**Kick-off: benchtop laboratory vacuum oven**

Materials and quality labs dry, degas and age samples that spoil in hot air. They have a vacuum pump but no safe way to heat under it. We will sell them a benchtop oven, 500 a year, at a works cost of no more than USD 900. No pump is included.

**Use**
- It takes a flat tray of 200 x 270 mm with glassware standing 200 mm high, 12 kg in all.
- Settings run from 35 to 210 °C in a 25 °C room. The empty chamber reaches 150 °C within two hours.
- It works down to 1 mbar absolute, with the pressure shown on the front.
- The operator watches the samples during the run, through a clear view at least 200 mm square.
- The door shuts with one hand and opens at least 135 degrees.
- Solvent vapours pass through the chamber and its lines. Users wipe it out with alcohol.

**Place**
- Each oven gets 450 mm of bench width with its door shut. A shelf hangs 650 mm above the bench. The bench is 600 mm deep, and pipe ends and controls must stay within that.
- Two people lift it into place: 35 kg at most.

**Connections**
- The pump connects to 3/8 inch tube and purge gas to 1/4 inch tube, both at the rear.
- Purge gas arrives at up to 0.3 bar. If someone leaves it on, the chamber must not rise more than 0.1 bar above the room.
- Power is a 115 V, 60 Hz wall socket. The oven may draw 6 A, because the pump shares the circuit.

**Safety**
- IEC 61010-1 and 61010-2-010 apply. If the temperature control fails, something independent of it must stop the heating.

Labs keep ovens for many years, so whatever wears must be replaceable with hand tools.

---

## What the atmosphere does to a box

The tray sets a chamber 227 mm wide, 227 high and 304 deep. At full vacuum the door's opening carries 0.227² m² x 101 kPa = 5.2 kN. No hand closes a door against that, and none needs to: the atmosphere can press the door onto its seal. The latch then only has to start the seal.

The second fact is that vacuum carries little heat. A tray warms mainly through the surface it lies on, so I want a flat, heated floor.

## Square chamber, controls underneath

A round chamber would need less wall. To pass a load 200 wide and 200 high it must be 283 mm across, and the tray would then hang clear of the heated wall. The square box wins.

Controls beside the chamber would suit a low oven. The cabinet is 372 mm wide with its insulation, hinges and latch add 24, and the gauge's bezel alone is 75. That makes 471 mm against 450. Underneath, the same controls give a height of 572 mm, below the shelf. A steel deck parts the hot room from the controls.

## How thick the chamber must be

Take a strip of flat wall held at both corners: 0.1 MPa x 232² / (2 x 5²) = 108 MPa in 5 mm sheet. The back and the flange welded round the mouth carry part of this, so it is an upper figure. Stainless 304 yields at about 205 MPa cold, but at about 145 at 200 °C. A 4 mm wall would see about 170 MPa, 25 too much when hot. A 6 mm wall would add about 2.5 kg to an oven of about 33.6, past the 35 kg limit.

A deep-drawn box needs dies that 500 a year won't pay for. Two laser-cut halves are bent and TIG welded instead, with a flat back. Each seam lies 90 mm from the centre line, where bending is about 40% of that at the corner. The lip is ground flat after welding, because the gasket sits there.

## A pane that finds its own seat

A pane fixed in the door would have to meet the gasket parallel within a fraction of its 0.8 mm squeeze. I let the pane float instead. Two stainless channels hold it in silicone strips and slide on four rods. Four springs press it back: 3.6 N/mm x 6.2 mm x 4 = 89 N. The gasket's thin outer edge seals under that force, and the atmosphere then presses the pane onto the main ridge. The latch carries only the springs, and the hinges the springs and the door's weight.

This also answers the purge limit. Gas under pressure pushes the pane forward, and it has 2.8 mm to go. It clears the thin edge after 1.8 mm, at about 115 N on a 249 mm square, or 0.02 bar.

The pane is tempered glass 12 mm thick: 0.287 x 0.1 x 232² / 12² = 11 MPa. I allow 25 MPa for glass that gets scratched; 6 mm would see 43.

The pane gets too hot to touch: I estimate 130 °C on its face. So a clear guard of 5 mm polycarbonate stands before it, on four screws with 8 mm spacers. Radiation and still air pass about 12 W/m²K to it across the 14 mm from the pane, and the room takes about 11 from it, so together they let out 12 x 11 / 23 = 5.7. The bare pane lets out about 11, and so draws 105 x 11 / 70 = 16.5 from a chamber at 200 °C. Behind the guard it rises to 25 + 175 x 16.5 / 22.2 = 155 °C, and the guard to 25 + 130 x 12 / 23 = 93 °C. At the top setting of 210 °C the same sums give 163 and 97 °C. That can still burn a hand that stays on it, and IEC 61010-1 allows only 85 °C on plastic that is touched by chance. A second clear layer must be worked out, or the hot-surface mark added that the standard accepts where a surface has to be hot; the model has neither yet. Polycarbonate bears 120 °C and doesn't shatter. The slit round the guard is too narrow for a finger. If the pane breaks, the guard should stop what flies forward, but tempered glass falls into crumbs, and those narrower than the 8 mm slit can drop out. A lip to catch them below has still to be drawn.

A sprung lever on the right carries a roller that climbs a ramp on the door and drops before a tooth. The ramped keeper has slots, so the springs' force on the gasket can be reset from outside as the rubber ages.

## Heat from outside, sensed on the roof

Heaters inside the chamber would put hot sheaths among solvent vapours and need sealed leads. I put one sheathed heater on the roof and one under the floor. Aluminium spreaders 1 mm thick lie between them and the chamber, and reach down and up the side walls to within 3 mm of each other.

The heaters are in series, 24 ohms together: 115 / 24 = 4.8 A and 550 W. A break in one stops both. The heated parts weigh about 15.5 kg, so 150 °C takes 15.5 x 0.5 kJ/K x 125 K / 0.55 kW, or about 30 minutes before losses.

An electronic controller would hold temperature more closely. The cost aim decides for a capillary thermostat, with a separate manual-reset cut-out at 240 °C. Both bulbs lie in a well on the roof, which gets the same power as the floor but has no cold load on it to hide a hot wall.

Glass wool 50 mm thick covers the sides, with 15 mm of air inside the skin. Mica spacers 6 mm long part the chamber from the front frame, and two thin brackets carry its rear.

## Gas paths

The pump port is high in the left wall and the purge port low in the right, so purge gas crosses the chamber. Each line has a needle valve on the front panel. The vacuum seat is 6.4 mm. Four turns lift its 60 degree needle by 4 mm, which opens about the seat's full area. The vent seat is 3.2 mm, with 3 mm of lift.

Apart from the gauge's inside and the sealant on the pipe threads, everything the vapours meet is stainless steel, brass, glass, silicone or PTFE, with no paint or zinc plating.

## Making 500 a year

- **Sheet parts:** laser and press brake; only the hinge knuckles and the bulb well need a forming tool of their own. The brake can't close the deep cabinet, so its right side is a separate piece on a welded lap. The cabinet is 1 mm steel, powder coated after welding.
- **Valve parts:** turned from bar. The hexagon of the bar gives the flats.
- **Latch:** base and lever milled in brass and chromed; keeper milled in stainless.
- **Moulds:** only the gasket and the three knobs justify them.
- **Bought:** heaters, thermostat, cut-out, gauge, switch, glass, the door's guard, wool, tube fittings and fasteners.

## Order of assembly

1. Weld and paint the cabinet, then rivet in the deck.
2. Weld the chamber, with its ports before the back. Grind the lip and leak-test. Add spreaders, heaters and wool.
3. Slide the chamber in from behind and bolt it to frame and deck.
4. Bring both gas lines up through the open floor.
5. Build valves, gauge and switches onto the panel and slide it onto the lines.
6. Lead in the bulbs, fit the rear wool, wire and earth, and close the covers.
7. Fit the gasket, the door with its guard, and the latch, and set the keeper.

## Check against the brief

- **Width 450:** met, 396 mm shut and about 404 with the latch pressed.
- **Height 650:** met, 572 mm.
- **Bench depth 600:** met, 518 mm from the opened vacuum knob to the pipe ends.
- **Tray and glassware:** met. The gasket leaves 223 mm square at the mouth for 200 x 200, and the chamber's 304 mm of depth take the tray's 270.
- **12 kg load:** I size the supports for 150 N, about 77 N on each rear bracket with the chamber's weight. The loaded floor is to be tested hot and under vacuum.
- **View 200 mm:** met, 223 mm square.
- **Door 135 degrees:** met, 156. It needs free space on the left: another oven at a pitch of 450 mm would stop it short of 135, so the buyer must be asked how the ovens will stand.
- **One-handed closing:** to be tested.
- **35 kg:** adding up the parts gives about 33.6 kg, which leaves 1.4 kg for the new gauge, the additions to the guard, any thicker spreaders and the errors of my sum: not shown until a finished oven is weighed.
- **6 A:** met, 4.8 A at 115 V and 5.2 A at 125 V.
- **35 to 210 °C, and 150 °C in two hours:** to be tested. The thermostat spans 30 to 220 °C.
- **1 mbar:** missed on the display; the chamber itself is to be tested. The dial gauge on the panel reads 0 to -1 bar, and is too coarse to confirm 1 mbar. An electronic absolute-pressure gauge that reads from room pressure down to 1 mbar and bears solvent vapour must take its place before sales begin. Which one, how it is powered and how it fits the panel have to be worked out; its price counts against the USD 900.
- **Purge below 0.1 bar:** the pane should lift at about 0.02 bar; to be tested.
- **Pipe connections:** met, 9.53 and 6.35 mm tube at the rear.
- **Vapours and alcohol:** met for alcohol. Silicone swells in solvents such as toluene, so the gasket is to be tested with the users' own. The brass valves are a poor choice for acid vapour.
- **Wearing parts:** met. The gasket pulls off by hand, the valve packings come out from the front, and hinges and latch are screwed on. To change a heater, the chamber must come out through the back.
- **Safety standards and independent cut-out:** the cut-out is fitted. By my estimate the guard misses the 85 °C for touch until it is changed or marked. The whole is to be tested, above all how hot the door's guard gets to the touch, and whether it holds the pieces of a pane that breaks under vacuum.
- **USD 900:** not costed. Brake-formed sheet, the capillary thermostat and the latch without clamps serve it; the new gauge, the guard and the 5 mm wall work against it.

Weak spots that are still open:
- With the dial at 210 °C I estimate 216 °C on the floor but 182 on the sides. A sample hanging free in vacuum may stay 30 K or more below the setting. Thicker spreaders are to be worked out, or the buyer asked whether this will do.
- A heavy cold load on the floor warms slowly. The time for 12 kg has to be measured and put to the buyer.
- The floor may reach about 250 °C before the cut-out opens. The heaters should be paired by resistance, which their order doesn't ask for yet. The gasket is rated for 230 °C, so a lower cut-out setting has to be worked out too.
- At 200 °C stainless 304 yields at about 145 MPa, against the 108 of my strip figure. That leaves little for flaws in the welds, so the chamber needs a vacuum test at full temperature.

The model doesn't have the electronic gauge yet: it still has the dial gauge.

design.py (build123d, millimetres) builds the pieces and their assembly, and ends with product, the parts list, where each made piece names the folder of its shop programs. Its other words: bodies: what moves as one, the first standing still; joins: how the copies of a body hold; joints: a tree, each at 0 in the pose drawn; after: joints that move first; holds_by: the pair that keeps a setting, or hand, or load; lifts_off: kept on by its weight, or free to be pulled out; stops: copies that meet at the end of a range; followers: pushed along until they touch; springs: their two ends; order: each copy with the way it comes from, and how far; show: about six seconds of the product at work; bends: pressed aside as the other moves; carries: the load of its use; yearly: how many are made in a year; spec: the ratings, loads, sizes and flows of such a product; harnesses: wires and cables with their ends, holds and runs, cut to length. Part 1 of 4:

FILE: design.py
"""Benchtop vacuum oven, 16 litres, 115 V. x to the right, y rearward from the cabinet's front face, z up from the bench."""

from dataclasses import dataclass, replace
from functools import cache
from math import copysign, cos, radians, sin, tan

from build123d import *


X, Y, Z = Vector(1, 0, 0), Vector(0, 1, 0), Vector(0, 0, 1)
SIDES = (-1, 1)
CLEAR = {3: 3.4, 3.5: 4.2, 4: 4.5, 6: 6.6}
CLINCH = {3: (4.2, 6.3, 1.5), 4: (5.4, 7.9, 2), 6: (8.7, 11, 4)}  # hole, body, height
HEX_HEAD = {4: (7, 2.8), 6: (10, 4)}  # across flats, height
NUT_M4 = (4, 7, 3.2)  # thread, across flats, height
WASHER_M3, WASHER_M4, WIDE_WASHER, BATT_WASHER = (7, 3.2, 0.5), (9, 4.3, 0.8), (12, 4.3, 1), (25, 4.3, 1)  # outside, bore, thickness
STUD_LENGTH, BRACE_STUD_LENGTH, FLANGE_STUD_LENGTH, LONG_STUD_LENGTH = 12, 16, 15, 70
STUD_FLANGE, EARTH_FLANGE, STUD_FLANGE_T = 5.5, 8, 0.8  # of weld studs
PILOT = 2.7  # for tapping screws of 3.5
SLIP, RUNNING, EDGE_BREAK = 0.1, 0.05, 0.3  # on turned pieces
DRILL_ANGLE = 118
TAB = (6.3, 0.8)  # flat quick-connect tab, IEC 61210
HEX_FACE, HEX_SLOPE = 0.98, tan(radians(30))  # a hexagon's chamfer starts at this share of its flats

# Cabinet
WIDTH, DEPTH, HEIGHT = 372, 388, 572
HALF = WIDTH / 2
SHEET = 1.0  # every bend's inside radius is one thickness
BEND = 2 * SHEET
INSIDE = HALF - SHEET
BOTTOM_Z = 8
REAR_Y = DEPTH - SHEET
REAR_FLANGE, BOTTOM_FLANGE, FRAME_FLANGE, LAP = 16, 20, 30, 15
CONSOLE_Y, CONSOLE_Z = -38, 161
CONSOLE_OPENING = (340, 117)
UPSTAND_Y, UPSTAND_Z = LAP + 2, CONSOLE_Z + 8  # at the back of the ledge, behind the front frame
STEP_SLIT = (1.5, 13)
SEAM_Z, SEAM_GAP = 147, 0.8
JIG_HOLES, JIG_HOLE_D = [(s * 177, 32) for s in SIDES], 3.2
REAR_PANEL_T = 0.8
DECK_Y, DECK_Z, DECK_FLANGE, DECK_PLAY = UPSTAND_Y + 2, CONSOLE_Z, 13.5, 0.5
DECK_SCREW_Z = 153
DECK_SCREW_X = (-138, 0, 138)
RIVET_Y, RIVET_HOLE = (44, 202, 360), 3.4
REAR_TOP_SCREWS = [(x, HEIGHT - 9) for x in DECK_SCREW_X]
REAR_SIDE_SCREWS = [(s * (HALF - 9), z) for s in SIDES for z in (290, 427)]
REAR_SCREWS = [(x, DECK_SCREW_Z) for x in DECK_SCREW_X] + REAR_SIDE_SCREWS + REAR_TOP_SCREWS
FLOOR_T, FLOOR_LIP = 0.8, 8
FLOOR_Z = BOTTOM_Z - FLOOR_T
FLOOR_SCREWS = [(s * (HALF - 11), y) for s in SIDES for y in (20, 178, 336)]
RAIL_T, RAIL_WIDTH, RAIL_LIP, RAIL_TAB, RAIL_Y = 1.2, 28, 12, 20, (-8, 362)
RAIL_Z = BOTTOM_Z + SHEET
FOOT_D, FOOT_SOLE, FOOT_STUD, FOOT_PITCH = 25, 3, 16, 304
FEET = [(s * FOOT_PITCH / 2, y) for y in RAIL_Y for s in SIDES]

# Chamber
AXIS_Z = HEIGHT - HALF
ROOM, ROOM_DEPTH = 227, 304
WALL, WALL_R, WELD_X = 5, 10, 90
SHELL = ROOM + 2 * WALL
LIP_Y, LIP_R = -13, 0.7
BACK_Y = LIP_Y + ROOM_DEPTH
BACK_OUT_Y = BACK_Y + WALL
FLANGE_T, FLANGE_SIZE, FLANGE_R, FRAME_HOLE = 3, 275, 12, 5.5
SPACER = (12, 4.3, 6)  # outside, bore, length
FLANGE_Y = SHEET + SPACER[2]
FLANGE_STUDS = [p for a in SIDES for b in SIDES for p in ((a * 129, b * 70), (b * 70, a * 129))]
PORT_Y, PORT_DROP = 272, 97
PORT_HOLE, PORT_X = 9.6, 149.5
GASKET_LEG, GASKET_GRIP = 2, 4  # inside the chamber
GASKET_COLLAR, GASKET_SKIRT, GASKET_WEB, GASKET_RIDGE, GASKET_SQUEEZE = 4, 9, 4.8, 2, 0.8
FEATHER_HEIGHT, FEATHER_FLARE, FEATHER_ROOT, FEATHER_TIP = 7.8, 2, 2, 0.7

# Heaters, sensors and insulation
HEATER_D, HEATER_PITCH = 6.5, 54
HEATER_FRONT_Y, HEATER_TURN_Y, HEATER_END_Y = 25, 270, 355
HEATER_ENDS = [(s * 1.5 * HEATER_PITCH, HEATER_END_Y, HEATER_D / 2) for s in SIDES]
HEATER_BEAD, HEATER_SEAT, HEATER_STUD = 5, 8, 16  # beyond the sheath: the bead, the face under the wire's ring, the stud
PEG_LENGTH, PEG_REACH = 10, 5.5  # a peg inside each bend sets the heater's place, and lets it grow
PEGS = [*[(s * HEATER_PITCH, HEATER_FRONT_Y + PEG_REACH) for s in SIDES], (0, HEATER_TURN_Y - PEG_REACH)]
BRACE_Y, BRACE_WIDTH, BRACE_LIP = (75, 225), 22, 8
BRACE_POINTS = [(s * HEATER_PITCH, y) for y in BRACE_Y for s in SIDES]
SPREADER_T, SPREADER_GAP, SPREADER_HOLE, SPREADER_LEG, SPREADER_LEG_Y = 1, 0.3, 8, 118, (16, 262)
SPREADER_WIDTH = SHELL + 2 * (SPREADER_GAP + SPREADER_T)
FLAP_WIDTH, FLAP_SLOT, FLAP_Y = 205, 5, BACK_OUT_Y + SPREADER_T
INNER_X, OUTER_X, STUD_ROW, EDGE_ROW = 30, 60, 96, 20  # the studs on the back stand in four columns, each in a slot of the flaps
BRACKET_WIDTH, BRACKET_T, BRACKET_FOOT, BRACKET_STUD_Z = 40, 1.5, 22, AXIS_Z - STUD_ROW
BRACKET_SCREW_PITCH, BRACKET_SCREW_Y = 24, 13
PHIAL_D, PHIAL_LENGTH, PHIAL_PITCH, PHIAL_NOSE = 4, 110, 4.1, 0.5
WELL_X, WELL_ENDS, WELL_T, WELL_FOOT = 39, (100, 295), 1, 25  # on the roof, beside an inner leg of the heater
WELL_WIDTH, WELL_HEIGHT = 8.4, PHIAL_D + SLIP
WELL_STUDS, WELL_STOP = [(HEATER_PITCH, y) for y in (115, 180)], (WELL_X, 96)
PHIAL_Y, PHIAL_Z = WELL_STOP[1] + 2, AXIS_Z + SHELL / 2 + SPREADER_T + PHIAL_D / 2  # their noses
CLIP_WIDTH, CLIP_T, CLIP_REACH, WIRE_CLIP_BORE = 10, 1, 11, 2.4
# Each stud with a nut: x, z and what it holds on the flap. Brackets, the upper flap's root, and the lower flap's edge
BACK_STUDS = [(s * x, z, grip) for x, z, grip in ((INNER_X, BRACKET_STUD_Z, BRACKET_T), (INNER_X, AXIS_Z + STUD_ROW, 0), (OUTER_X, AXIS_Z - EDGE_ROW, 0))
              for s in SIDES]
PILLAR_STUDS = [(s * OUTER_X, AXIS_Z + EDGE_ROW, 0) for s in SIDES]
PILLAR_LENGTH, PILLAR_TAPPED, PILLAR_STUD = 50, 12, 8
JACKET_WIDTH, JACKET_BOTTOM, JACKET_TOP = WIDTH - 2 * REAR_FLANGE, UPSTAND_Z + 1, HEIGHT - REAR_FLANGE
JACKET_RECESS = FLANGE_SIZE + 2
BATT_WIDTH = 276
BATT_Y = FLAP_Y + WIDE_WASHER[2] + PILLAR_LENGTH  # its cool face

# Door
DOOR_Y, DOOR_DEPTH = -37, 24
DOOR_T, LINER_T, LINER_OPENING = 1.2, 0.8, 254
WINDOW, WINDOW_R = 225, 18
PANE, PANE_T, PANE_PLAY, STRIP_T, STRIP_LAP = 268, 12, 2, 1, 6
PANE_Y = LIP_Y - GASKET_WEB - GASKET_RIDGE + GASKET_SQUEEZE  # its sealing face
CARRIER_T, CARRIER_EDGE = 1, 167
CARRIER_WEB, CARRIER_LENGTH = (PANE + PANE_PLAY) / 2 + STRIP_T, PANE + PANE_PLAY + 2 * CARRIER_T
CARRIER_Y = PANE_Y + STRIP_T  # where carrier and retainer meet
ROD_D, ROD_HOLE, ROD_X, ROD_Z = 8, 9, 120, 156
RODS = [(a * ROD_X, b * ROD_Z) for b in SIDES for a in SIDES]
ROD_Y = DOOR_Y + DOOR_T
LINER_Y = DOOR_Y + DOOR_DEPTH - LINER_T
STILE_T, STILE_WIDTH, STILE_PLAY, STILE_BEAD = 1.5, 30, 0.3, 1.5
STOP_Y = LINER_Y - WIDE_WASHER[2]
ROD_LENGTH, ROD_CHAMFER, ROD_TAPPED, ROD_DRILLED = STOP_Y - ROD_Y, 0.4, 9, 12
POST_D, POST_X, POST_LENGTH, STOP_HOLE = 7, 146, LINER_Y - ROD_Y, 14
POSTS = [(a * POST_X, b * ROD_Z) for b in SIDES for a in SIDES]
GUARD_SIZE, GUARD_R, GUARD_T, GUARD_HOLE = (312, 252), 10, 5, 5.5  # the holes let it grow
GUARD_SPACER = (10, 4.3, 8)  # outside, bore, length
GUARD_SCREWS = [(a * POST_X, b * 116) for b in SIDES for a in SIDES]
SPRING_D, SPRING_WIRE, SPRING_COILS, SPRING_FREE = 12, 1.2, 4, 23
SPRING_FITTED = CARRIER_Y - CARRIER_T - ROD_Y
PANE_FLOAT = (ROD_Y - (PANE_Y - PANE_T - STRIP_T - CARRIER_T), STOP_Y - CARRIER_Y - CARRIER_T)

# Lift-off hinges
LEAF_T, LEAF_WIDTH, LEAF_HEIGHT, LEAF_R, LEAF_CURL = 2.5, 28, 66, 15, 295
PIN_D, PIN_LENGTH, COLLAR_D, COLLAR_T = 5, LEAF_HEIGHT - 1, 9, 1
PIN_TIGHT, PIN_RUNNING, PIN_LEAD = PIN_D + 0.02, PIN_D - 0.2, (0.5, 1.5)
KNUCKLE_R = PIN_D / 2 + LEAF_T
HINGE_X, HINGE_Y = -HALF - KNUCKLE_R, -3
HINGE_Z = [AXIS_Z + s * 148.5 for s in SIDES]
BOLT_REACH, BOLT_PITCH, BOLT_WASHER_T = 19.5, 39, 1.6
BOLT_LENGTH, BOLT_INDENT = 12, (8, 0.4)  # the dish in its head: across, deep
BOLT_Z = [z + s * BOLT_PITCH / 2 for z in HINGE_Z for s in SIDES]
DOOR_SWING = 156

# Spring latch: places are (y, height over the cabinet's side)
LEVER_NOSE, LEVER_WIDTH, LEVER_TOP, LEVER_ROUND = -25, 22, 14, 5
LEVER_BOTTOM, LEVER_TAIL, TAIL_STEP = 4, 70, (31, 8.5)
LEVER_POCKET, LEVER_ROOF, POCKET_R = 17, 11.5, 4.2
POCKET_ENDS, LEVER_CHEEKS = (LEVER_NOSE - 6, 65), -20  # the pocket runs out through the nose, where its cheeks end square
BASE_ENDS, LATCH_FOOT, LUG_ENDS, LUG_WIDTH, LUG_CHAMFER = (13, 60), 2.5, (16, 30), 16.4, 4
LATCH_PIN, ROLLER_D, ROLLER_PLAY = 3, 6, 0.15
LATCH_TIGHT, LATCH_FREE = LATCH_PIN - 0.03, LATCH_PIN + 0.1
PIVOT_Y, ROLLER_Y, PIN_HEIGHT, LATCH_SWING = 26, -14.5, 7.2, 10
LATCH_SCREW_Y, LATCH_SPRING_Y = (36, 54), 45
LATCH_SPRING_D, LATCH_WIRE, LATCH_COILS, LATCH_SPRING_FREE = 9, 1, 3.5, 14.3
SPRING_SEAT_D, SPRING_SEATS = 9.5, (1.5, 12.3)  # their floors in base and lever
KEEPER_FRONT, KEEPER_WIDTH, KEEPER_T = -30, 14, 3
TOOTH_TOP, TOOTH_LEAN, RAMP_Y, RAMP_TIP = 10.2, 5, (-5.5, 5.5), (1.3, 2.3)
KEEPER_SCREWS, KEEPER_SLOT = [(-24.5, s * 3.75) for s in SIDES], 6

# Control panel
PANEL_WIDTH, PANEL_HEIGHT, PANEL_R, PANEL_T = 357, 143, 12, 1.5
PANEL_Z = (BOTTOM_Z + CONSOLE_Z) / 2
PANEL_Y = CONSOLE_Y - PANEL_T
PANEL_SCREWS = [(x, s * 66) for s in SIDES for x in (-130, 0, 130)]
SWITCH_X, SWITCH_CUTOUT, ROCKER_TILT, ROCKER_PIVOT = -123, (22, 30), 10, 1
DIAL_X, DIAL_SCREW_PITCH = -33, 45
DIAL_START, DIAL_SWEEP, DIAL_STEPS = 216, 288, 8
DIAL_TICK, DOT_CIRCLE, ENGRAVED = (18.5, 23.5, 0.5), 29, 0.3  # a tick's inner radius, outer radius and width
DOTS = [(DIAL_START - k * DIAL_SWEEP / DIAL_STEPS, 1 + 0.35 * k) for k in range(DIAL_STEPS + 1)]  # angle, radius
KNOB_D, KNOB_LENGTH, KNOB_GAP, CAP_D, CAP_T = 34, 21, 2, 32, 0.5
SHAFT_D, DIAL_BUSH = 6, 14
LAMP_Z, LAMP_D, LAMP_HOLE = 41, 12, 8
GAUGE_X, BEZEL_D, BEZEL_STEP = 82, 75, 66
GAUGE_D, GAUGE_HOLE = 63, 64  # case and panel cut-out of a size 63 gauge, EN 837-1
GAUGE_DEPTH, GAUGE_STUD_PITCH, CLAMP_T = 26, 44, 1.5
GAUGE_THREAD = (13.72, 1.411)  # 1/4 NPT
SCALE_START, SCALE_SWEEP, POINTER_ANGLE = 225, 270, 183
ZERO_PIN = (21, -60)  # radius and angle of the stop pin on the dial
VALVE_X = 147

# Compression ends
NOSE, NOSE_THREAD, UNF_PITCH = 10, 8, 1.27
SOCKET, CONE, CONE_SLOPE = 8, 3, tan(radians(20))
FERRULE_HEAD, NUT_REACH, FITTING_ARM = 3.5, 6.5, 24
TUBE_STOP = FITTING_ARM - SOCKET  # from a fitting's middle to the end of its tube
CONNECTOR_HEXAGON, CONNECTOR_REACH = 6, 20

# Needle valves
BONNET_PITCH, THREAD_CHAMFER, VALVE_TURNS, SPARE_THREAD = 1, 0.7, 4, 2
SEAT_WIDTH, SEAT_ANGLE = 0.4, 60
OUTLET_WALL = 4.5  # between the seat and the end port
WASHER_T, PACKING_LENGTH, GLAND_LENGTH, WAVE_T = 1.5, 4, 4, 0.5
WEDGE_ANGLE, WEDGE_LAND = 120, 0.4  # the gland's cone, and the flat round it
SEAL_LEAD = (0.3, 0.8)  # depth and length of the slopes that the packing passes
PANEL_NUT_T, NUT_CROWN = 3, 2.5
NUT_RELIEF = (0.3, 2)  # over the thread, and wide
KNOB_SEAT, BUSH_LENGTH, FLAT, FLAT_LENGTH = 21, 12, 1, 10
SET_SCREW_AT, SET_SCREW_HOLE, SET_SCREW_LENGTH = 6, 4.2, 6
SHAFT_REACH = BUSH_LENGTH - 0.5
STEM_TOP = KNOB_SEAT + SHAFT_REACH


@dataclass(frozen=True)
class GasLine:
    """A gas line: its tube, fittings and angle needle valve."""
    z: float
    tube: float
    wall: float
    bend: float
    nose: float  # compression thread, 20 to the inch
    nut: float  # across flats
    block: float  # square of the elbows
    pipe: tuple  # ISO 7-1 thread of the valve's ports: diameter, pitch, tap drill
    pipe_reach: float  # of a taper fitting that is pulled up; one at its limit goes a turn further
    pipe_tapped: float  # to the tap's tip, which leads the full thread by two turns
    pipe_drilled: float
    side_port: float  # behind the valve's shoulder
    outlet: float  # across the round end, which leaves room for a spanner on the elbow's nut
    elbow_reach: float  # from the valve's side to the middle of its elbow
    body: float  # across flats
    seat: float  # behind the valve's shoulder
    bonnet: float
    bonnet_nut: float  # across flats
    bonnet_length: float
    packing: float
    wave: float  # across the wave washer that keeps the packing loaded
    stem: float
    thread: tuple
    thread_end: float  # of the shut stem, behind the valve's shoulder
    needle: float
    orifice: float
    bush: float
    hub: float
    knob: float
    rim: float  # height of the knob's widest line

    @property
    def bore(self):
        return self.tube - 2 * self.wall

    @property
    def length(self):
        """Of the body, behind its shoulder."""
        return self.hexagon + self.pipe_drilled

    @property
    def hexagon(self):
        """Its length."""
        return self.seat + OUTLET_WALL

    @property
    def side_mouth(self):
        return 0, self.body / 2, -self.side_port

    @property
    def ports(self):
        """The mouth of each pipe thread, and the way in."""
        return (self.side_mouth, -Y), ((0, 0, -self.length), Z)

    @property
    def ledge(self):
        """Where the packing washer lies, over the valve's shoulder."""
        return self.bonnet_length - 8

    @property
    def gland_top(self):
        return self.ledge + WASHER_T + PACKING_LENGTH + GLAND_LENGTH

    @property
    def stem_shoulder(self):
        return self.ledge - VALVE_TURNS * self.thread[1]

    @property
    def shank(self):
        """The stem's own diameter, in rings that are reamed to its nominal one."""
        return self.stem - RUNNING

    @property
    def skirt(self):
        """The depth of the packing nut."""
        return self.bonnet_length - 3.5

    @property
    def crown_hole(self):
        return self.stem + 0.5

    def on_cone(self, r):
        """The point (r, z) of the cone that seat and needle share."""
        return r, (r - self.orifice / 2 - SEAT_WIDTH) / tan(radians(SEAT_ANGLE / 2)) - self.seat

    @property
    def elbow(self):
        return Vector(VALVE_X - self.body / 2 - self.elbow_reach, CONSOLE_Y + self.side_port, self.z)

    @property
    def elbow_socket(self):
        return self.elbow + Y * TUBE_STOP

    @property
    def mouth(self):
        return Vector(VALVE_X, CONSOLE_Y + self.length + CONNECTOR_REACH, self.z)

    @property
    def stub_length(self):
        return DEPTH + STUB - self.mouth.Y + SOCKET


VACUUM = GasLine(z=PANEL_Z - 39, tube=9.53, wall=0.9, bend=20, nose=14.29, nut=17, block=16, pipe=(13.16, 1.337, 11.8),
                 pipe_reach=9.7, pipe_tapped=16, pipe_drilled=18.5, side_port=29, outlet=22,
                 elbow_reach=16, body=32, seat=36, bonnet=18, bonnet_nut=22, bonnet_length=15, packing=14, wave=16,
                 stem=8, thread=(12, 1), thread_end=9, needle=8, orifice=6.4, bush=16, hub=26, knob=49, rim=20)
VENT = GasLine(z=PANEL_Z + 39, tube=6.35, wall=0.9, bend=15, nose=11.11, nut=14, block=13, pipe=(9.73, 0.907, 8.8),
               pipe_reach=6.5, pipe_tapped=9.5, pipe_drilled=11.5, side_port=12, outlet=18,
               elbow_reach=12, body=27, seat=18, bonnet=12, bonnet_nut=16, bonnet_length=13, packing=8.5, wave=10,
               stem=5, thread=(7, 0.75), thread_end=6, needle=4.4, orifice=3.2, bush=13, hub=19, knob=36, rim=18)
PORT = replace(VACUUM, wall=1.2)  # the heavier tube that is welded into the chamber

# Tube runs. Each end in a fitting is straight for 24 at least, and each nut that is pulled up in the cabinet lies behind the front foot rail.
STUB = 45
RISER_Y, CROSSING_Z, TEE_Y, VENT_KNEE_Z, VENT_LEVEL_Y = 338, 108, 70, 143, 230
GAUGE_MOUTH_Y = PANEL_Y + GAUGE_DEPTH + 39
VACUUM_HEAD, VENT_HEAD = [Vector(s * PORT_X, RISER_Y, AXIS_Z - s * PORT_DROP) for s in SIDES]  # the elbows over the risers
TEE = Vector(VENT.elbow.X, TEE_Y, VENT.z)
GAUGE_CORNER = Vector(GAUGE_X, TEE_Y, PANEL_Z)
BRANCH = (GAUGE_CORNER - TEE).normalized()
PORT_RUN = [Vector(x, y, -PORT_DROP) for x, y in ((ROOM / 2, PORT_Y), (PORT_X, PORT_Y), (PORT_X, RISER_Y - TUBE_STOP))]
VACUUM_RUN = [VACUUM_HEAD - Z * TUBE_STOP, Vector(-PORT_X, RISER_Y, CROSSING_Z),
              Vector(VACUUM.elbow.X, RISER_Y, CROSSING_Z), Vector(VACUUM.elbow.X, RISER_Y, VACUUM.z), VACUUM.elbow_socket]
VENT_RUN = [VENT_HEAD - Z * TUBE_STOP, Vector(PORT_X, RISER_Y, VENT_KNEE_Z), Vector(TEE.X, VENT_LEVEL_Y, TEE.Z), TEE + Y * TUBE_STOP]
GAUGE_RUN = [TEE + BRANCH * TUBE_STOP, GAUGE_CORNER, Vector(GAUGE_X, GAUGE_MOUTH_Y - SOCKET, PANEL_Z)]
LINK_TUBE_LENGTH = TEE_Y - TUBE_STOP - VENT.elbow_socket.Y

# Electrics
INLET_Z, BLANK_X, FUSE_X, CORD_X = 58, -56, -83, -136
FUSE_HOLE, CORD_HOLE, CORD_D = 12.5, 20, 8
FUSE_FLAT, CORD_FLAT, FLAT_PLAY = 5.4, 8.8, 0.2  # a flat so far from its axis keeps each from turning
BLOCK_AT, BLOCK_POLES, BLOCK_PITCH, BLOCK_SCREW_PITCH = (-90, 170), 4, 12, 60
BLOCK_WIDTH, BLOCK_FOOT, BLOCK_ENTRY_Z = 20, 4, 9
POLES = [(k - (BLOCK_POLES - 1) / 2) * BLOCK_PITCH for k in range(BLOCK_POLES)]
SWITCH_TABS = [(a * 5.5, b * 7) for b in SIDES for a in SIDES]
SWITCH_REACH, THERMOSTAT_TAB, LAMP_REACH = 28, 8, 30  # to the ends of their terminals
FUSE_SEAT, FUSE_REACH, FUSE_TAB_PITCH = 19, 37, 7
THERMOSTAT_TABS = [(-12, 0), (0, 0), (12, 0)]  # in, out, earth
LIMITER_TABS = [(-6, 0), (6, 0)]
EARTH_STUDS = [(-160, 290), (-160, 135), (-25, 190), (-130, 215)]  # for the cord, the panel, the chamber and the cabinet
CABINET_STUD = Vector(-INSIDE, EARTH_STUDS[3][1], 100)
PANEL_STUD, CHAMBER_STUD = Vector(-85, CONSOLE_Y, PANEL_Z - 35), Vector(-INNER_X, BACK_OUT_Y, 330)
CHAMBER_EARTH = CHAMBER_STUD + Y * (LONG_STUD_LENGTH - 8)  # between two nuts, outside the wool
RING_T, LOCK_WASHER_T = 1, 0.5
GROMMET, GROMMETS = (14, 10), [(-OUTER_X, 367), (-PORT_X, RISER_Y)]  # hole and bore; for the wires and the vacuum line
SMALL_GROMMET, SMALL_GROMMETS = (10, 6.5), [(0, 310), (PORT_X, RISER_Y)]  # for the capillaries and the vent line
TIE_MOUNTS, TIE_HOLE = [(-90, 115), (-40, 260)], 4.8
CORD_LENGTH, PLUG_AT = 1800, (25, 440, 10)
COIL_AT, COIL_STRAIGHT, COIL_R, COIL_PITCH, COIL_SWEEP = (0, 462), 76, 66, 9, 1335

# Thermostat and limiter: their capillaries rise side by side through the deck and up the chamber's back to the well
THERMOSTAT_CASE, THERMOSTAT_DEPTH, THERMOSTAT_BAR, SHAFT_HOLE = (36, 44), 32, 3, 10
LIMITER_AT, RESET_BUTTON = (30, 361), 10  # under the deck; its button stands up behind the wool
CAPILLARY, SLEEVING = (1.2, 0.4, 12), (2.4, 1.3, 12)  # outside, bore, bend radius
CAPILLARY_X, CAPILLARY_Y = SMALL_GROMMETS[0]
CAPILLARY_Z, CAPILLARY_JOG, CAPILLARY_KNEE_Z, LIMITER_EXIT = PANEL_Z + 16, (20, 60), AXIS_Z + 70, 17
LIMITER_NECK = Vector(LIMITER_AT[0], LIMITER_AT[1] - THERMOSTAT_CASE[1] / 2, DECK_Z - 21)
CAPILLARY_STARTS = ([Vector(DIAL_X, CONSOLE_Y + THERMOSTAT_DEPTH, CAPILLARY_Z), Vector(DIAL_X, CAPILLARY_JOG[0], CAPILLARY_Z),
                     Vector(CAPILLARY_X - PHIAL_PITCH / 2, CAPILLARY_JOG[1], CAPILLARY_Z)], [LIMITER_NECK, LIMITER_NECK - Y * LIMITER_EXIT])
THERMOSTAT_RUN, LIMITER_RUN = [
    [*start, *[Vector(x + s * PHIAL_PITCH / 2, y, z) for x, y, z in (
        (CAPILLARY_X, CAPILLARY_Y, start[0].Z), (CAPILLARY_X, CAPILLARY_Y, AXIS_Z), (WELL_X, CAPILLARY_Y, CAPILLARY_KNEE_Z),
        (WELL_X, CAPILLARY_Y, PHIAL_Z), (WELL_X, PHIAL_Y + PHIAL_LENGTH, PHIAL_Z))]] for s, start in zip(SIDES, CAPILLARY_STARTS)]


# ---------------------------------------------------------------- features

def place(origin, z_dir, x_dir=None):
    return Location(Plane(origin=origin, x_dir=x_dir or (Y if abs(z_dir.X) > 0.5 else X), z_dir=z_dir))


def facing_front(x, y, z):
    return place((x, y, z), -Y)


def facing_rear(x, y, z):
    return place((x, y, z), Y, -X)


def drill(points, way, d, depth):
    with Locations(*[place(p, way) for p in points]):
        Cylinder(d / 2, depth, align=(Align.CENTER, Align.CENTER, Align.MIN), mode=Mode.SUBTRACT)


def disc(d, z0, z1, mode=Mode.ADD, at=((0, 0),)):
    with Locations(*[(x, y, (z0 + z1) / 2) for x, y in at]):
        Cylinder(d / 2, z1 - z0, mode=mode)


def block(wide, high, z0, z1, mode=Mode.ADD, at=((0, 0),)):
    with Locations(*[(x, y, (z0 + z1) / 2) for x, y in at]):
        Box(wide, high, z1 - z0, mode=mode)


def pair(pitch):
    return [(s * pitch / 2, 0) for s in SIDES]


def outline(*corners):
    """A face through corners (u, v), or (u, v, radius) where one is rounded."""
    turning = sum(a[0] * b[1] - b[0] * a[1] for a, b in zip(corners, corners[1:] + corners[:1]))
    with BuildSketch() as face:
        Polygon(*[c[:2] for c in (corners if turning > 0 else corners[::-1])], align=None)
        for u, v, radius in (c for c in corners if len(c) == 3):
            fillet(face.vertices().sort_by_distance((u, v, 0))[0], radius)
    return face.sketch


def turned(*corners, mode=Mode.ADD):
    """Revolves the profile (r, z) about z."""
    revolve(Plane.XZ * outline(*corners), Axis.Z, mode=mode)


def drill_point(d):
    return d / 2 / tan(radians(DRILL_ANGLE / 2))


def blind_hole(mouth, way, d, depth):
    """Full size to that depth, then the drill's point."""
    with BuildPart() as hole:
        turned((0, 0), (d / 2, 0), (d / 2, depth), (0, depth + drill_point(d)))
    add(place(mouth, way) * hole.part, mode=Mode.SUBTRACT)


def hexagon(flats, z0, z1):
    """A length of hexagon bar, chamfered at both ends, with its corners on x."""
    face, corner = HEX_FACE * flats / 2, 0.6 * flats
    chamfered = (corner - face) * HEX_SLOPE
    with BuildPart() as bar:
        with BuildSketch(Plane.XY.offset(z0)):
            RegularPolygon(flats / 2, 6, major_radius=False)
        extrude(amount=z1 - z0)
        turned((0, z0), (face, z0), (corner, z0 + chamfered), (corner, z1 - chamfered), (face, z1), (0, z1), mode=Mode.INTERSECT)
    return bar.part


def folded(corners, t, r=None):
    """The section of a sheet with square bends. The metal lies to the left of the corners."""
    r = r or t
    points = [Vector(*c) for c in corners]
    lefts = [Z.cross(b - a).normalized() * t for a, b in zip(points, points[1:])]
    near, far = [], []
    for p, before, after in zip(points, [Vector(), *lefts], [*lefts, Vector()]):
        q, turn = p + before + after, before.cross(after).Z
        near.append((p.X, p.Y, r + t * (turn > 0)) if turn else (p.X, p.Y))
        far.append((q.X, q.Y, r + t * (turn < 0)) if turn else (q.X, q.Y))
    return outline(*near, *far[::-1])


def flange(middle, length, out, up, height, t=SHEET, wider=0, mitre=False):
    """A square bend and its leg. middle lies where the two outer faces would meet; out leads off the sheet, up along the leg."""
    half, back = length / 2 + wider, (height - 2 * t) * mitre
    with BuildPart() as leg:
        with BuildSketch(Plane(Vector(middle) + (up - out) * 2 * t, x_dir=out, z_dir=up.cross(out))):
            Circle(2 * t)
            Circle(t, mode=Mode.SUBTRACT)
            Rectangle(2 * t, 2 * t, align=Align.MIN, mode=Mode.INTERSECT)
        extrude(amount=length / 2, both=True)
        face = outline((-half, 2 * t), (half, 2 * t), (half - back, height), (back - half, height))
        extrude(Plane(middle, x_dir=up.cross(out), z_dir=out) * face, t, dir=-out)
    return leg.part


def flat_on(reach, length):
    """Takes a flat off the +y side of a shank under z = 0."""
    block(4 * reach, reach, -length, 0, Mode.SUBTRACT, [(0, 1.5 * reach)])


def square_ring(outer, outer_r, inner, inner_r):
    with BuildSketch() as ring:
        RectangleRounded(outer, outer, outer_r)
        RectangleRounded(inner, inner, inner_r, mode=Mode.SUBTRACT)
    return ring.sketch


# ---------------------------------------------------------------- cabinet

def side_features(s):
    """What both sides have: the console's cheek with its slit, rear flanges that the deck passes between, and holes."""
    cheek = [(s * (HALF - BOTTOM_FLANGE), BOTTOM_Z), (s * HALF, BOTTOM_Z), (s * HALF, CONSOLE_Z)]
    extrude(Plane.XZ * folded(cheek[::s], SHEET), -CONSOLE_Y, dir=-Y)
    block(2 * SHEET, STEP_SLIT[0], CONSOLE_Z - STEP_SLIT[1], CONSOLE_Z, Mode.SUBTRACT, [(s * HALF, -STEP_SLIT[0] / 2)])
    for low, high in ((BOTTOM_Z + 3, SEAM_Z - 1), (DECK_Z + 1, HEIGHT - 3)):
        add(flange((s * HALF, REAR_Y, (low + high) / 2), high - low, Y, X * -s, REAR_FLANGE, mitre=True))
    drill([(s * HALF, y, DECK_SCREW_Z) for y in RIVET_Y], X * -s, RIVET_HOLE, SHEET)
    drill([(x, REAR_Y, z) for x, z in REAR_SIDE_SCREWS if x * s > 0], -Y, PILOT, SHEET)
    drill([(x, REAR_Y, z) for x, z in JIG_HOLES if x * s > 0], -Y, JIG_HOLE_D, SHEET)
    drill([(x, y, BOTTOM_Z) for x, y in FLOOR_SCREWS if x * s > 0], Z, PILOT, SHEET)


def make_cover():
    """Top and left side. The right side laps on a lip, as the brake can't close so deep a U"""
    with BuildPart() as cover:
        section = [(INSIDE, HEIGHT - LAP), (INSIDE, HEIGHT), (-HALF, HEIGHT), (-HALF, BOTTOM_Z), (BOTTOM_FLANGE - HALF, BOTTOM_Z)]
        extrude(Plane.XZ * folded(section, SHEET), REAR_Y - BEND, dir=Y)
        side_features(-1)
        add(flange((0, REAR_Y, HEIGHT), WIDTH - 8, Y, -Z, REAR_FLANGE, mitre=True))
        drill([(x, REAR_Y, z) for x, z in REAR_TOP_SCREWS], -Y, PILOT, SHEET)
        drill([(-HALF, HINGE_Y + BOLT_REACH, z) for z in BOLT_Z], X, 7.5, SHEET)
    return cover.part


def make_right_side():
    with BuildPart() as side:
        section = [(HALF - BOTTOM_FLANGE, BOTTOM_Z), (HALF, BOTTOM_Z), (HALF, HEIGHT - SHEET)]
        extrude(Plane.XZ * folded(section, SHEET), REAR_Y - BEND, dir=Y)
        side_features(1)
        drill([(HALF, y, AXIS_Z) for y in LATCH_SCREW_Y], -X, CLINCH[4][0], SHEET)
    return side.part


def make_front_frame():
    """About the chamber's axis. Its left flange doubles the side under the hinges, and its lower one is spot welded on the ledge."""
    low = CONSOLE_Z - AXIS_Z
    with BuildPart() as frame:
        block(2 * (INSIDE - BEND), SHEET, low + BEND, INSIDE - BEND, at=[(0, SHEET / 2)])
        for s, high in ((-1, INSIDE), (1, INSIDE - LAP)):
            add(flange((s * INSIDE, 0, (low + high) / 2), high - low - 2 * BEND, X * s, Y, FRAME_FLANGE))
        for s, z in ((-1, low), (1, INSIDE)):
            add(flange((0, 0, z), 2 * (INSIDE - BEND), Z * s, Y, LAP))
        # The side flanges pass over the ledge's upstand
        block(WIDTH, FRAME_FLANGE, low, UPSTAND_Z + 3 - AXIS_Z, Mode.SUBTRACT, [(0, LAP - 2 + FRAME_FLANGE / 2)])
        with BuildSketch(Plane.XZ):
            RectangleRounded(SHELL + 6, SHELL + 6, WALL_R + WALL + 3)
        extrude(amount=-SHEET, mode=Mode.SUBTRACT)
        drill([(x, 0, z) for x, z in FLANGE_STUDS], Y, FRAME_HOLE, SHEET)
        drill([(-INSIDE, HINGE_Y + BOLT_REACH, z - AXIS_Z) for z in BOLT_Z], X, CLINCH[6][0], SHEET)
    return frame.part


def make_console():
    """Welded between the cheeks and ground flush. Its ledge runs on under the front frame to an upstand,
    and both are welded tight to the sides, so that what is spilt stays out of the mains bay."""
    section = [(UPSTAND_Y, UPSTAND_Z), (UPSTAND_Y, CONSOLE_Z), (CONSOLE_Y, CONSOLE_Z), (CONSOLE_Y, BOTTOM_Z + SHEET)]
    with BuildPart() as console:
        extrude(Plane.YZ * folded(section, SHEET), INSIDE, both=True)
        fillet(console.edges().filter_by(Axis.Y).group_by(Axis.Z)[0], SHEET)
        block(WIDTH - 2 * BOTTOM_FLANGE - 1, SHEET, BOTTOM_Z, BOTTOM_Z + SHEET, at=[(0, CONSOLE_Y + SHEET / 2)])
        with BuildSketch(Plane(facing_front(0, CONSOLE_Y, PANEL_Z))):
            RectangleRounded(*CONSOLE_OPENING, 5)
            with Locations(*PANEL_SCREWS):
                Circle(PILOT / 2)
        extrude(amount=-SHEET, mode=Mode.SUBTRACT)
    return console.part


def make_rear_wall():
    with BuildPart() as wall:
        with BuildSketch():
            with Locations((0, (BOTTOM_Z + SEAM_Z) / 2)):
                RectangleRounded(WIDTH - 1, SEAM_Z - BOTTOM_Z, 1.5)
            for points, d in ((JIG_HOLES, JIG_HOLE_D), ([(BLANK_X, INLET_Z), (FUSE_X, INLET_Z)], FUSE_HOLE), ([(CORD_X, INLET_Z)], CORD_HOLE),
                              ([(VALVE_X, VENT.z)], 8), ([(VALVE_X, VACUUM.z)], 11)):
                with Locations(*points):
                    Circle(d / 2, mode=Mode.SUBTRACT)
            for x, flat in ((FUSE_X, FUSE_FLAT), (CORD_X, CORD_FLAT)):
                with Locations((x, INLET_Z + flat + FLAT_PLAY)):
                    Rectangle(2 * flat, flat, align=(Align.CENTER, Align.MIN))
        extrude(amount=SHEET)
    return wall.part


def make_rear_panel():
    low, high = SEAM_Z + SEAM_GAP, HEIGHT - 0.5
    with BuildPart() as panel:
        with BuildSketch():
            with Locations((0, (low + high) / 2)):
                RectangleRounded(WIDTH - 1, high - low, 1.5)
        extrude(amount=REAR_PANEL_T)
        disc(CLEAR[3.5], 0, REAR_PANEL_T, Mode.SUBTRACT, REAR_SCREWS)
    return panel.part


BRACKET_SCREWS = [(s * INNER_X + x, FLAP_Y + BRACKET_SCREW_Y) for s in SIDES for x, _ in pair(BRACKET_SCREW_PITCH)]
BLOCK_SCREWS = [(BLOCK_AT[0] + x, BLOCK_AT[1]) for x, _ in pair(BLOCK_SCREW_PITCH)]
LIMITER_SCREWS = [(LIMITER_AT[0] + x, LIMITER_AT[1]) for x, _ in pair(DIAL_SCREW_PITCH)]


def make_deck():
    """Its top face is z = 0. It parts the chamber's room from the controls, and slides in with play that the rivets take up"""
    front, middle, side = DECK_Y, (DECK_Y + REAR_Y) / 2, INSIDE - DECK_PLAY
    with BuildPart() as deck:
        block(2 * (side - BEND), REAR_Y - front - 2 * BEND, -SHEET, 0, at=[(0, middle)])
        for s in SIDES:
            add(flange((s * side, middle, 0), REAR_Y - front - 2 * BEND, X * s, -Z, DECK_FLANGE))
            drill([(s * side, y, DECK_SCREW_Z - DECK_Z) for y in RIVET_Y], X * -s, RIVET_HOLE, SHEET)
        for s, y in ((-1, front), (1, REAR_Y)):
            add(flange((0, y, 0), WIDTH - 2 * REAR_FLANGE - 2, Y * s, -Z, DECK_FLANGE))
        drill([(x, REAR_Y, DECK_SCREW_Z - DECK_Z) for x in DECK_SCREW_X], -Y, PILOT, SHEET)
        for points, d in ((BRACKET_SCREWS, 4.8), (BLOCK_SCREWS, PILOT), (EARTH_STUDS, 4), (TIE_MOUNTS, TIE_HOLE),
                          (LIMITER_SCREWS, CLEAR[4]), ([LIMITER_AT], SHAFT_HOLE), (GROMMETS, GROMMET[0]), (SMALL_GROMMETS, SMALL_GROMMET[0])):
            disc(d, -SHEET, 0, Mode.SUBTRACT, points)
    return deck.part


def make_floor():
    """Unscrews for the fittings and the wiring, and comes off over the feet"""
    front, rear = CONSOLE_Y + 1.5, REAR_Y - 0.5
    with BuildPart() as floor:
        block(WIDTH - 6, rear - front - 4 * FLOOR_T, 0, FLOOR_T, at=[(0, (front + rear) / 2)])
        fillet(floor.edges().filter_by(Axis.Z), 3)
        for s, y in ((-1, front), (1, rear)):
            add(flange((0, y, 0), WIDTH - 2 * BOTTOM_FLANGE - 4, Y * s, Z, FLOOR_LIP, FLOOR_T))
        disc(CLEAR[3.5], 0, FLOOR_T, Mode.SUBTRACT, FLOOR_SCREWS)
        disc(FOOT_D + 2, 0, FLOOR_T, Mode.SUBTRACT, FEET)
    return floor.part


@cache
def make_foot_rail():
    """A channel that carries two feet. Its end tabs are spot welded to the sides"""
    length, width = 2 * INSIDE - 4 * RAIL_T, RAIL_WIDTH - 4 * RAIL_T
    with BuildPart() as rail:
        block(length, width, 0, RAIL_T)
        for s in SIDES:
            add(flange((0, s * RAIL_WIDTH / 2, 0), length, Y * s, Z, RAIL_LIP, RAIL_T))
            add(flange((s * INSIDE, 0, 0), width, X * s, Z, RAIL_TAB, RAIL_T))
        disc(CLINCH[6][0], 0, RAIL_T, Mode.SUBTRACT, pair(FOOT_PITCH))
    return rail.part


@cache
def make_foot():
    r, top = FOOT_D / 2, RAIL_Z + FOOT_STUD
    with BuildPart() as foot:
        turned((0, FOOT_SOLE), (r, FOOT_SOLE), (r, RAIL_Z), (3, RAIL_Z), (3, top), (0, top))
    return foot.part


@cache
def make_foot_sole():
    """Rubber, which keeps the oven in its place while the door is pushed shut."""
    r = FOOT_D / 2
    with BuildPart() as sole:
        turned((0, 0), (r - 1, 0, 1), (r - 0.5, FOOT_SOLE), (0, FOOT_SOLE))
    return sole.part


# ---------------------------------------------------------------- chamber

def chamber_wall(front):
    """A half as it is bent, from y = front to the back."""
    edge = SHELL / 2
    with BuildPart() as wall:
        extrude(Plane.XZ.offset(-front) * folded([(-WELD_X, -edge), (edge, -edge), (edge, edge), (WELD_X, edge)], WALL, WALL_R), BACK_Y - front, dir=Y)
    return wall.part


@cache
def make_chamber_half():
    """Floor and right wall, about the chamber's axis. Turned over it is roof and left wall, so that the ports lie across from each other.
    The lip is ground flat across both seams once they are welded, and its edges are rounded.
    Each seam lies beside a corner, and is ground flush outside. There are two, as the brake can't close a tube"""
    with BuildPart() as half:
        add(chamber_wall(LIP_Y))
        fillet(half.edges().group_by(Axis.Y)[0].filter_by(lambda edge: edge.length > 2 * WALL), LIP_R)
        drill([(SHELL / 2, PORT_Y, -PORT_DROP)], -X, PORT_HOLE, WALL)
    return half.part


def make_chamber_back():
    """Covers half the wall's edge. The weld fills the open corner, and is dressed round under the flaps."""
    with BuildPart() as back:
        with BuildSketch():
            RectangleRounded(ROOM + WALL, ROOM + WALL, WALL_R + WALL / 2)
        extrude(amount=WALL)
    return back.part


def make_chamber_flange():
    """Stitched on outside. It stiffens the mouth; its studs carry the spacers and lead the chamber into the front frame."""
    with BuildPart() as ring:
        extrude(square_ring(FLANGE_SIZE, FLANGE_R, SHELL + 0.4, WALL_R + WALL), FLANGE_T)
    return ring.part


def make_gasket():
    """Straddles the chamber's lip, which is z = 0. A feather edge seals on the pane under the springs alone, so that the pump can take hold;
    the atmosphere then presses the pane onto the ridge. Overpressure lifts the pane clear of the feather edge."""
    inner, outer, middle, pinch = ROOM / 2, SHELL / 2, (ROOM + WALL) / 2, 0.25
    bore, rim = inner - GASKET_LEG, outer + GASKET_COLLAR
    with BuildPart() as gasket:
        with BuildSketch(mode=Mode.PRIVATE) as lip:
            RectangleRounded(ROOM, ROOM, WALL_R)
        with BuildSketch(Plane.XZ):
            add(outline((bore, -GASKET_GRIP), (inner + pinch, -GASKET_GRIP), (inner + pinch, 0, LIP_R), (outer - pinch, 0, LIP_R),
                        (outer - pinch, -GASKET_SKIRT), (rim, -GASKET_SKIRT), (rim, GASKET_WEB, 2), (rim + FEATHER_FLARE, FEATHER_HEIGHT),
                        (rim + FEATHER_FLARE - FEATHER_TIP, FEATHER_HEIGHT), (rim - FEATHER_ROOT, GASKET_WEB), (bore, GASKET_WEB, 1)))
            with Locations((middle, GASKET_WEB)):
                Circle(GASKET_RIDGE)
        sweep(path=lip.wire())
    return gasket.part


def socket_profile(line):
    """The ferrule's cone and the tube's socket, (r, z) from the mouth of a compression end."""
    r = (line.tube + SLIP) / 2
    return [(r + CONE * CONE_SLOPE, 0), (r, -CONE), (r, -SOCKET)]


def socket_room(line):
    with BuildPart() as room:
        turned((0, 0), *socket_profile(line), (0, -SOCKET))
    return room.part


@cache
def make_chamber_port():
    """Passes through the wall and ends flush inside, where it takes one round weld before the back goes on."""
    return bent_tube(PORT.tube, PORT.bore, PORT.bend, PORT_RUN)


@cache
def make_chamber_bracket():
    rise = BRACKET_STUD_Z - DECK_Z
    with BuildPart() as bracket:
        extrude(Plane.YZ * folded([(0, rise + 12), (0, 0), (BRACKET_FOOT, 0)], BRACKET_T), BRACKET_WIDTH / 2, both=True)
        fillet(bracket.edges().filter_by(Axis.Y).group_by(Axis.Z)[-1], 4)
        with BuildSketch(Plane(facing_front(0, 0, rise))):
            SlotOverall(8, CLEAR[4], rotation=90)
        extrude(amount=-BRACKET_T, mode=Mode.SUBTRACT)
        disc(PILOT, 0, BRACKET_T, Mode.SUBTRACT, [(x, BRACKET_SCREW_Y) for x, _ in pair(BRACKET_SCREW_PITCH)])
    return bracket.part


@cache
def make_spreader():
    """Lies between a heater and the chamber, whose wall is z = 0. Its legs carry the heat to the side walls, and its flap to the back.
    The flap's slots slide over the studs that clamp it"""
    front, leg_end = SPREADER_LEG_Y
    with BuildPart() as spreader:
        block(SPREADER_WIDTH - 4 * SPREADER_T, FLAP_Y - 2 * SPREADER_T - front, 0, SPREADER_T, at=[(0, (front + FLAP_Y) / 2 - SPREADER_T)])
        for s in SIDES:
            add(flange((s * SPREADER_WIDTH / 2, (front + leg_end) / 2, SPREADER_T), leg_end - front, X * s, -Z, SPREADER_LEG, SPREADER_T))
        add(flange((0, FLAP_Y, SPREADER_T), FLAP_WIDTH, Y, -Z, SPREADER_LEG, SPREADER_T))
        disc(SPREADER_HOLE, 0, SPREADER_T, Mode.SUBTRACT, [*BRACE_POINTS, *PEGS, *WELL_STUDS, WELL_STOP])
        with BuildSketch(Plane(facing_front(0, FLAP_Y, -SHELL / 2))):
            with Locations(*pair(2 * INNER_X), *pair(2 * OUTER_X)):
                SlotCenterToCenter(2 * STUD_ROW + 2, FLAP_SLOT, rotation=90)
        extrude(amount=SPREADER_T, mode=Mode.SUBTRACT)
    return spreader.part

@cache
def make_heater():
    """A sheathed element of four legs, lying on z = 0. Its unheated ends pass through the wool, each to a ceramic bead and an M4 terminal."""
    r, z = HEATER_PITCH / 2, HEATER_D / 2
    front, rear = HEATER_FRONT_Y + r, HEATER_TURN_Y - r
    with BuildPart() as heater:
        with BuildLine(Plane.XY.offset(z)) as path:
            Polyline((-3 * r, HEATER_END_Y), (-3 * r, front))
            ThreePointArc((-3 * r, front), (-2 * r, HEATER_FRONT_Y), (-r, front))
            Polyline((-r, front), (-r, rear))
            ThreePointArc((-r, rear), (0, HEATER_TURN_Y), (r, rear))
            Polyline((r, rear), (r, front))
            ThreePointArc((r, front), (2 * r, HEATER_FRONT_Y), (3 * r, front))
            Polyline((3 * r, front), (3 * r, HEATER_END_Y))
        with BuildSketch(Plane(facing_rear(-3 * r, HEATER_END_Y, z))):
            Circle(HEATER_D / 2)
        sweep(path=path.line)
        with Locations(*[facing_rear(*end) for end in HEATER_ENDS]):
            disc(6, 0, HEATER_BEAD)
            disc(4, HEATER_BEAD, HEATER_STUD)
        add([facing_rear(*end) * hexagon(NUT_M4[1], HEATER_BEAD, HEATER_SEAT) for end in HEATER_ENDS])
    return heater.part


@cache
def make_heater_brace():
    """Wave washers under its nuts press it on the heater, which can still slide as it grows."""
    half = BRACE_WIDTH / 2
    with BuildPart() as brace:
        extrude(Plane.YZ * folded([(-half, BRACE_LIP), (-half, 0), (half, 0), (half, BRACE_LIP)], SHEET), 1.5 * HEATER_PITCH + 12, both=True)
        disc(5, 0, SHEET, Mode.SUBTRACT, pair(2 * HEATER_PITCH))
    return brace.part


def make_phial_well():
    """A hood on the upper spreader, which is z = 0. Both phials slide into it from behind, in heat-conducting paste, as far as a peg.
    They lie in the middle of the heated roof: it has the floor's power and no load to cool it, so neither wall runs ahead of them"""
    left, right, (front, rear) = WELL_X - WELL_WIDTH / 2, WELL_X + WELL_WIDTH / 2, WELL_ENDS
    with BuildPart() as well:
        section = folded([(left, EDGE_BREAK), (left, WELL_HEIGHT), (right, WELL_HEIGHT), (right, 0), (WELL_X + WELL_FOOT, 0)], WELL_T)
        extrude(Plane.XZ.offset(-front) * section, rear - front, dir=Y)
        disc(5, 0, WELL_T, Mode.SUBTRACT, WELL_STUDS)
        disc(SPREADER_HOLE, 0, WELL_T, Mode.SUBTRACT, [(HEATER_PITCH, BRACE_Y[1])])
    return well.part


@cache
def make_phial():
    r = PHIAL_D / 2
    with BuildPart() as phial:
        turned((0, 0), (r, 0, PHIAL_NOSE), (r, PHIAL_LENGTH - 5), (1, PHIAL_LENGTH), (0, PHIAL_LENGTH))
    return phial.part


def make_capillary(run):
    """Comes soldered to switch and phial, and is led through the deck by hand. The batt holds it at the chamber's back, away from the terminals."""
    return bent_tube(*CAPILLARY, run)


def make_capillary_sleeve(run):
    """Ends before the well."""
    return bent_tube(*SLEEVING, [*run[:-1], Vector(run[-1].X, FLAP_Y, PHIAL_Z)])


@cache
def make_wire_clip():
    """About its screw hole; the loop lies to the left."""
    r = (WIRE_CLIP_BORE + CLIP_T) / 2
    with BuildPart() as clip:
        block(CLIP_REACH + CLIP_WIDTH / 2, CLIP_WIDTH, 0, CLIP_T, at=[((CLIP_WIDTH / 2 - CLIP_REACH) / 2, 0)])
        with Locations(place((-CLIP_REACH, 0, r), Y)):
            Cylinder(r, CLIP_WIDTH)
            Cylinder(WIRE_CLIP_BORE / 2, CLIP_WIDTH, mode=Mode.SUBTRACT)
        disc(CLEAR[4], 0, CLIP_T, Mode.SUBTRACT)
    return clip.part


@cache
def make_pillar():
    """Clamps the upper flap's edge, and carries the batt's washer and a wire clip."""
    with BuildPart() as pillar:
        add(hexagon(NUT_M4[1], 0, PILLAR_LENGTH))
        disc(4, PILLAR_LENGTH, PILLAR_LENGTH + PILLAR_STUD)
        disc(4, 0, PILLAR_TAPPED, Mode.SUBTRACT)
    return pillar.part


def wool_section(width, bottom, y):
    with BuildSketch(Plane.XZ.offset(-y)) as section:
        with Locations((0, (bottom + JACKET_TOP) / 2 - AXIS_Z)):
            RectangleRounded(width, JACKET_TOP - bottom, 20)
    return section.sketch


def make_insulation_jacket():
    """Glass wool round the chamber and its flange, with room for the heaters. It is slit where it passes over the ports."""
    with BuildPart() as jacket:
        extrude(wool_section(JACKET_WIDTH, JACKET_BOTTOM, SHEET), FLAP_Y - SHEET, dir=Y)
        with BuildSketch(Plane.XZ):
            Rectangle(SPREADER_WIDTH, SHELL + 2 * SPREADER_T)
            Rectangle(3 * HEATER_PITCH + 28, SHELL + 2 * BRACE_STUD_LENGTH + 2)
            with Locations(*[(s * SHELL / 2, -s * PORT_DROP) for s in SIDES]):
                SlotCenterToCenter(2 * PORT_X - SHELL, PORT_HOLE)
        extrude(amount=-FLAP_Y, mode=Mode.SUBTRACT)
        with BuildSketch(Plane.XZ):
            RectangleRounded(JACKET_RECESS, JACKET_RECESS, FLANGE_R)
        extrude(amount=-FLANGE_Y - FLANGE_T, mode=Mode.SUBTRACT)
    return jacket.part


def make_rear_insulation():
    """Lies on the chamber's back and stands on the deck, between the risers. It is drawn as it yields to what it covers."""
    with BuildPart() as batt:
        extrude(wool_section(BATT_WIDTH, DECK_Z, FLAP_Y), BATT_Y - FLAP_Y, dir=Y)
        face = Plane(facing_front(0, FLAP_Y, -AXIS_Z))
        tails = [(x, AXIS_Z + s * (SHELL / 2 + SPREADER_T + z)) for x, _, z in HEATER_ENDS for s in SIDES]
        for points, d, depth in ((tails, 8.5, DEPTH), (PILLAR_STUDS, 8.5, DEPTH), ([(CHAMBER_STUD.X, CHAMBER_STUD.Z)], CLEAR[4], DEPTH),
                                 (BACK_STUDS + PILLAR_STUDS, 15, STUD_LENGTH)):
            drill([(x, FLAP_Y, z - AXIS_Z) for x, z, *_ in points], Y, d, depth)
        # Over the brackets, and a notch that passes over the limiter's button and the brackets' feet
        for half, high, depth in ((INNER_X + BRACKET_WIDTH / 2, BRACKET_STUD_Z + 12, BRACKET_T), (OUTER_X, DECK_Z + 12, DEPTH)):
            extrude(face * outline((-half, DECK_Z), (half, DECK_Z), (half, high), (-half, high)), depth, dir=Y, mode=Mode.SUBTRACT)
        # Over the capillaries
        lane = [(CAPILLARY_X, DECK_Z), (CAPILLARY_X, AXIS_Z), (WELL_X, CAPILLARY_KNEE_Z), (WELL_X, PHIAL_Z + PHIAL_D)]
        groove = outline(*[(x + s * WELL_WIDTH / 2, z) for s in SIDES for x, z in lane[::s]])
        extrude(face * groove, CAPILLARY_Y + SLEEVING[0] / 2 - FLAP_Y, dir=Y, mode=Mode.SUBTRACT)
    return batt.part
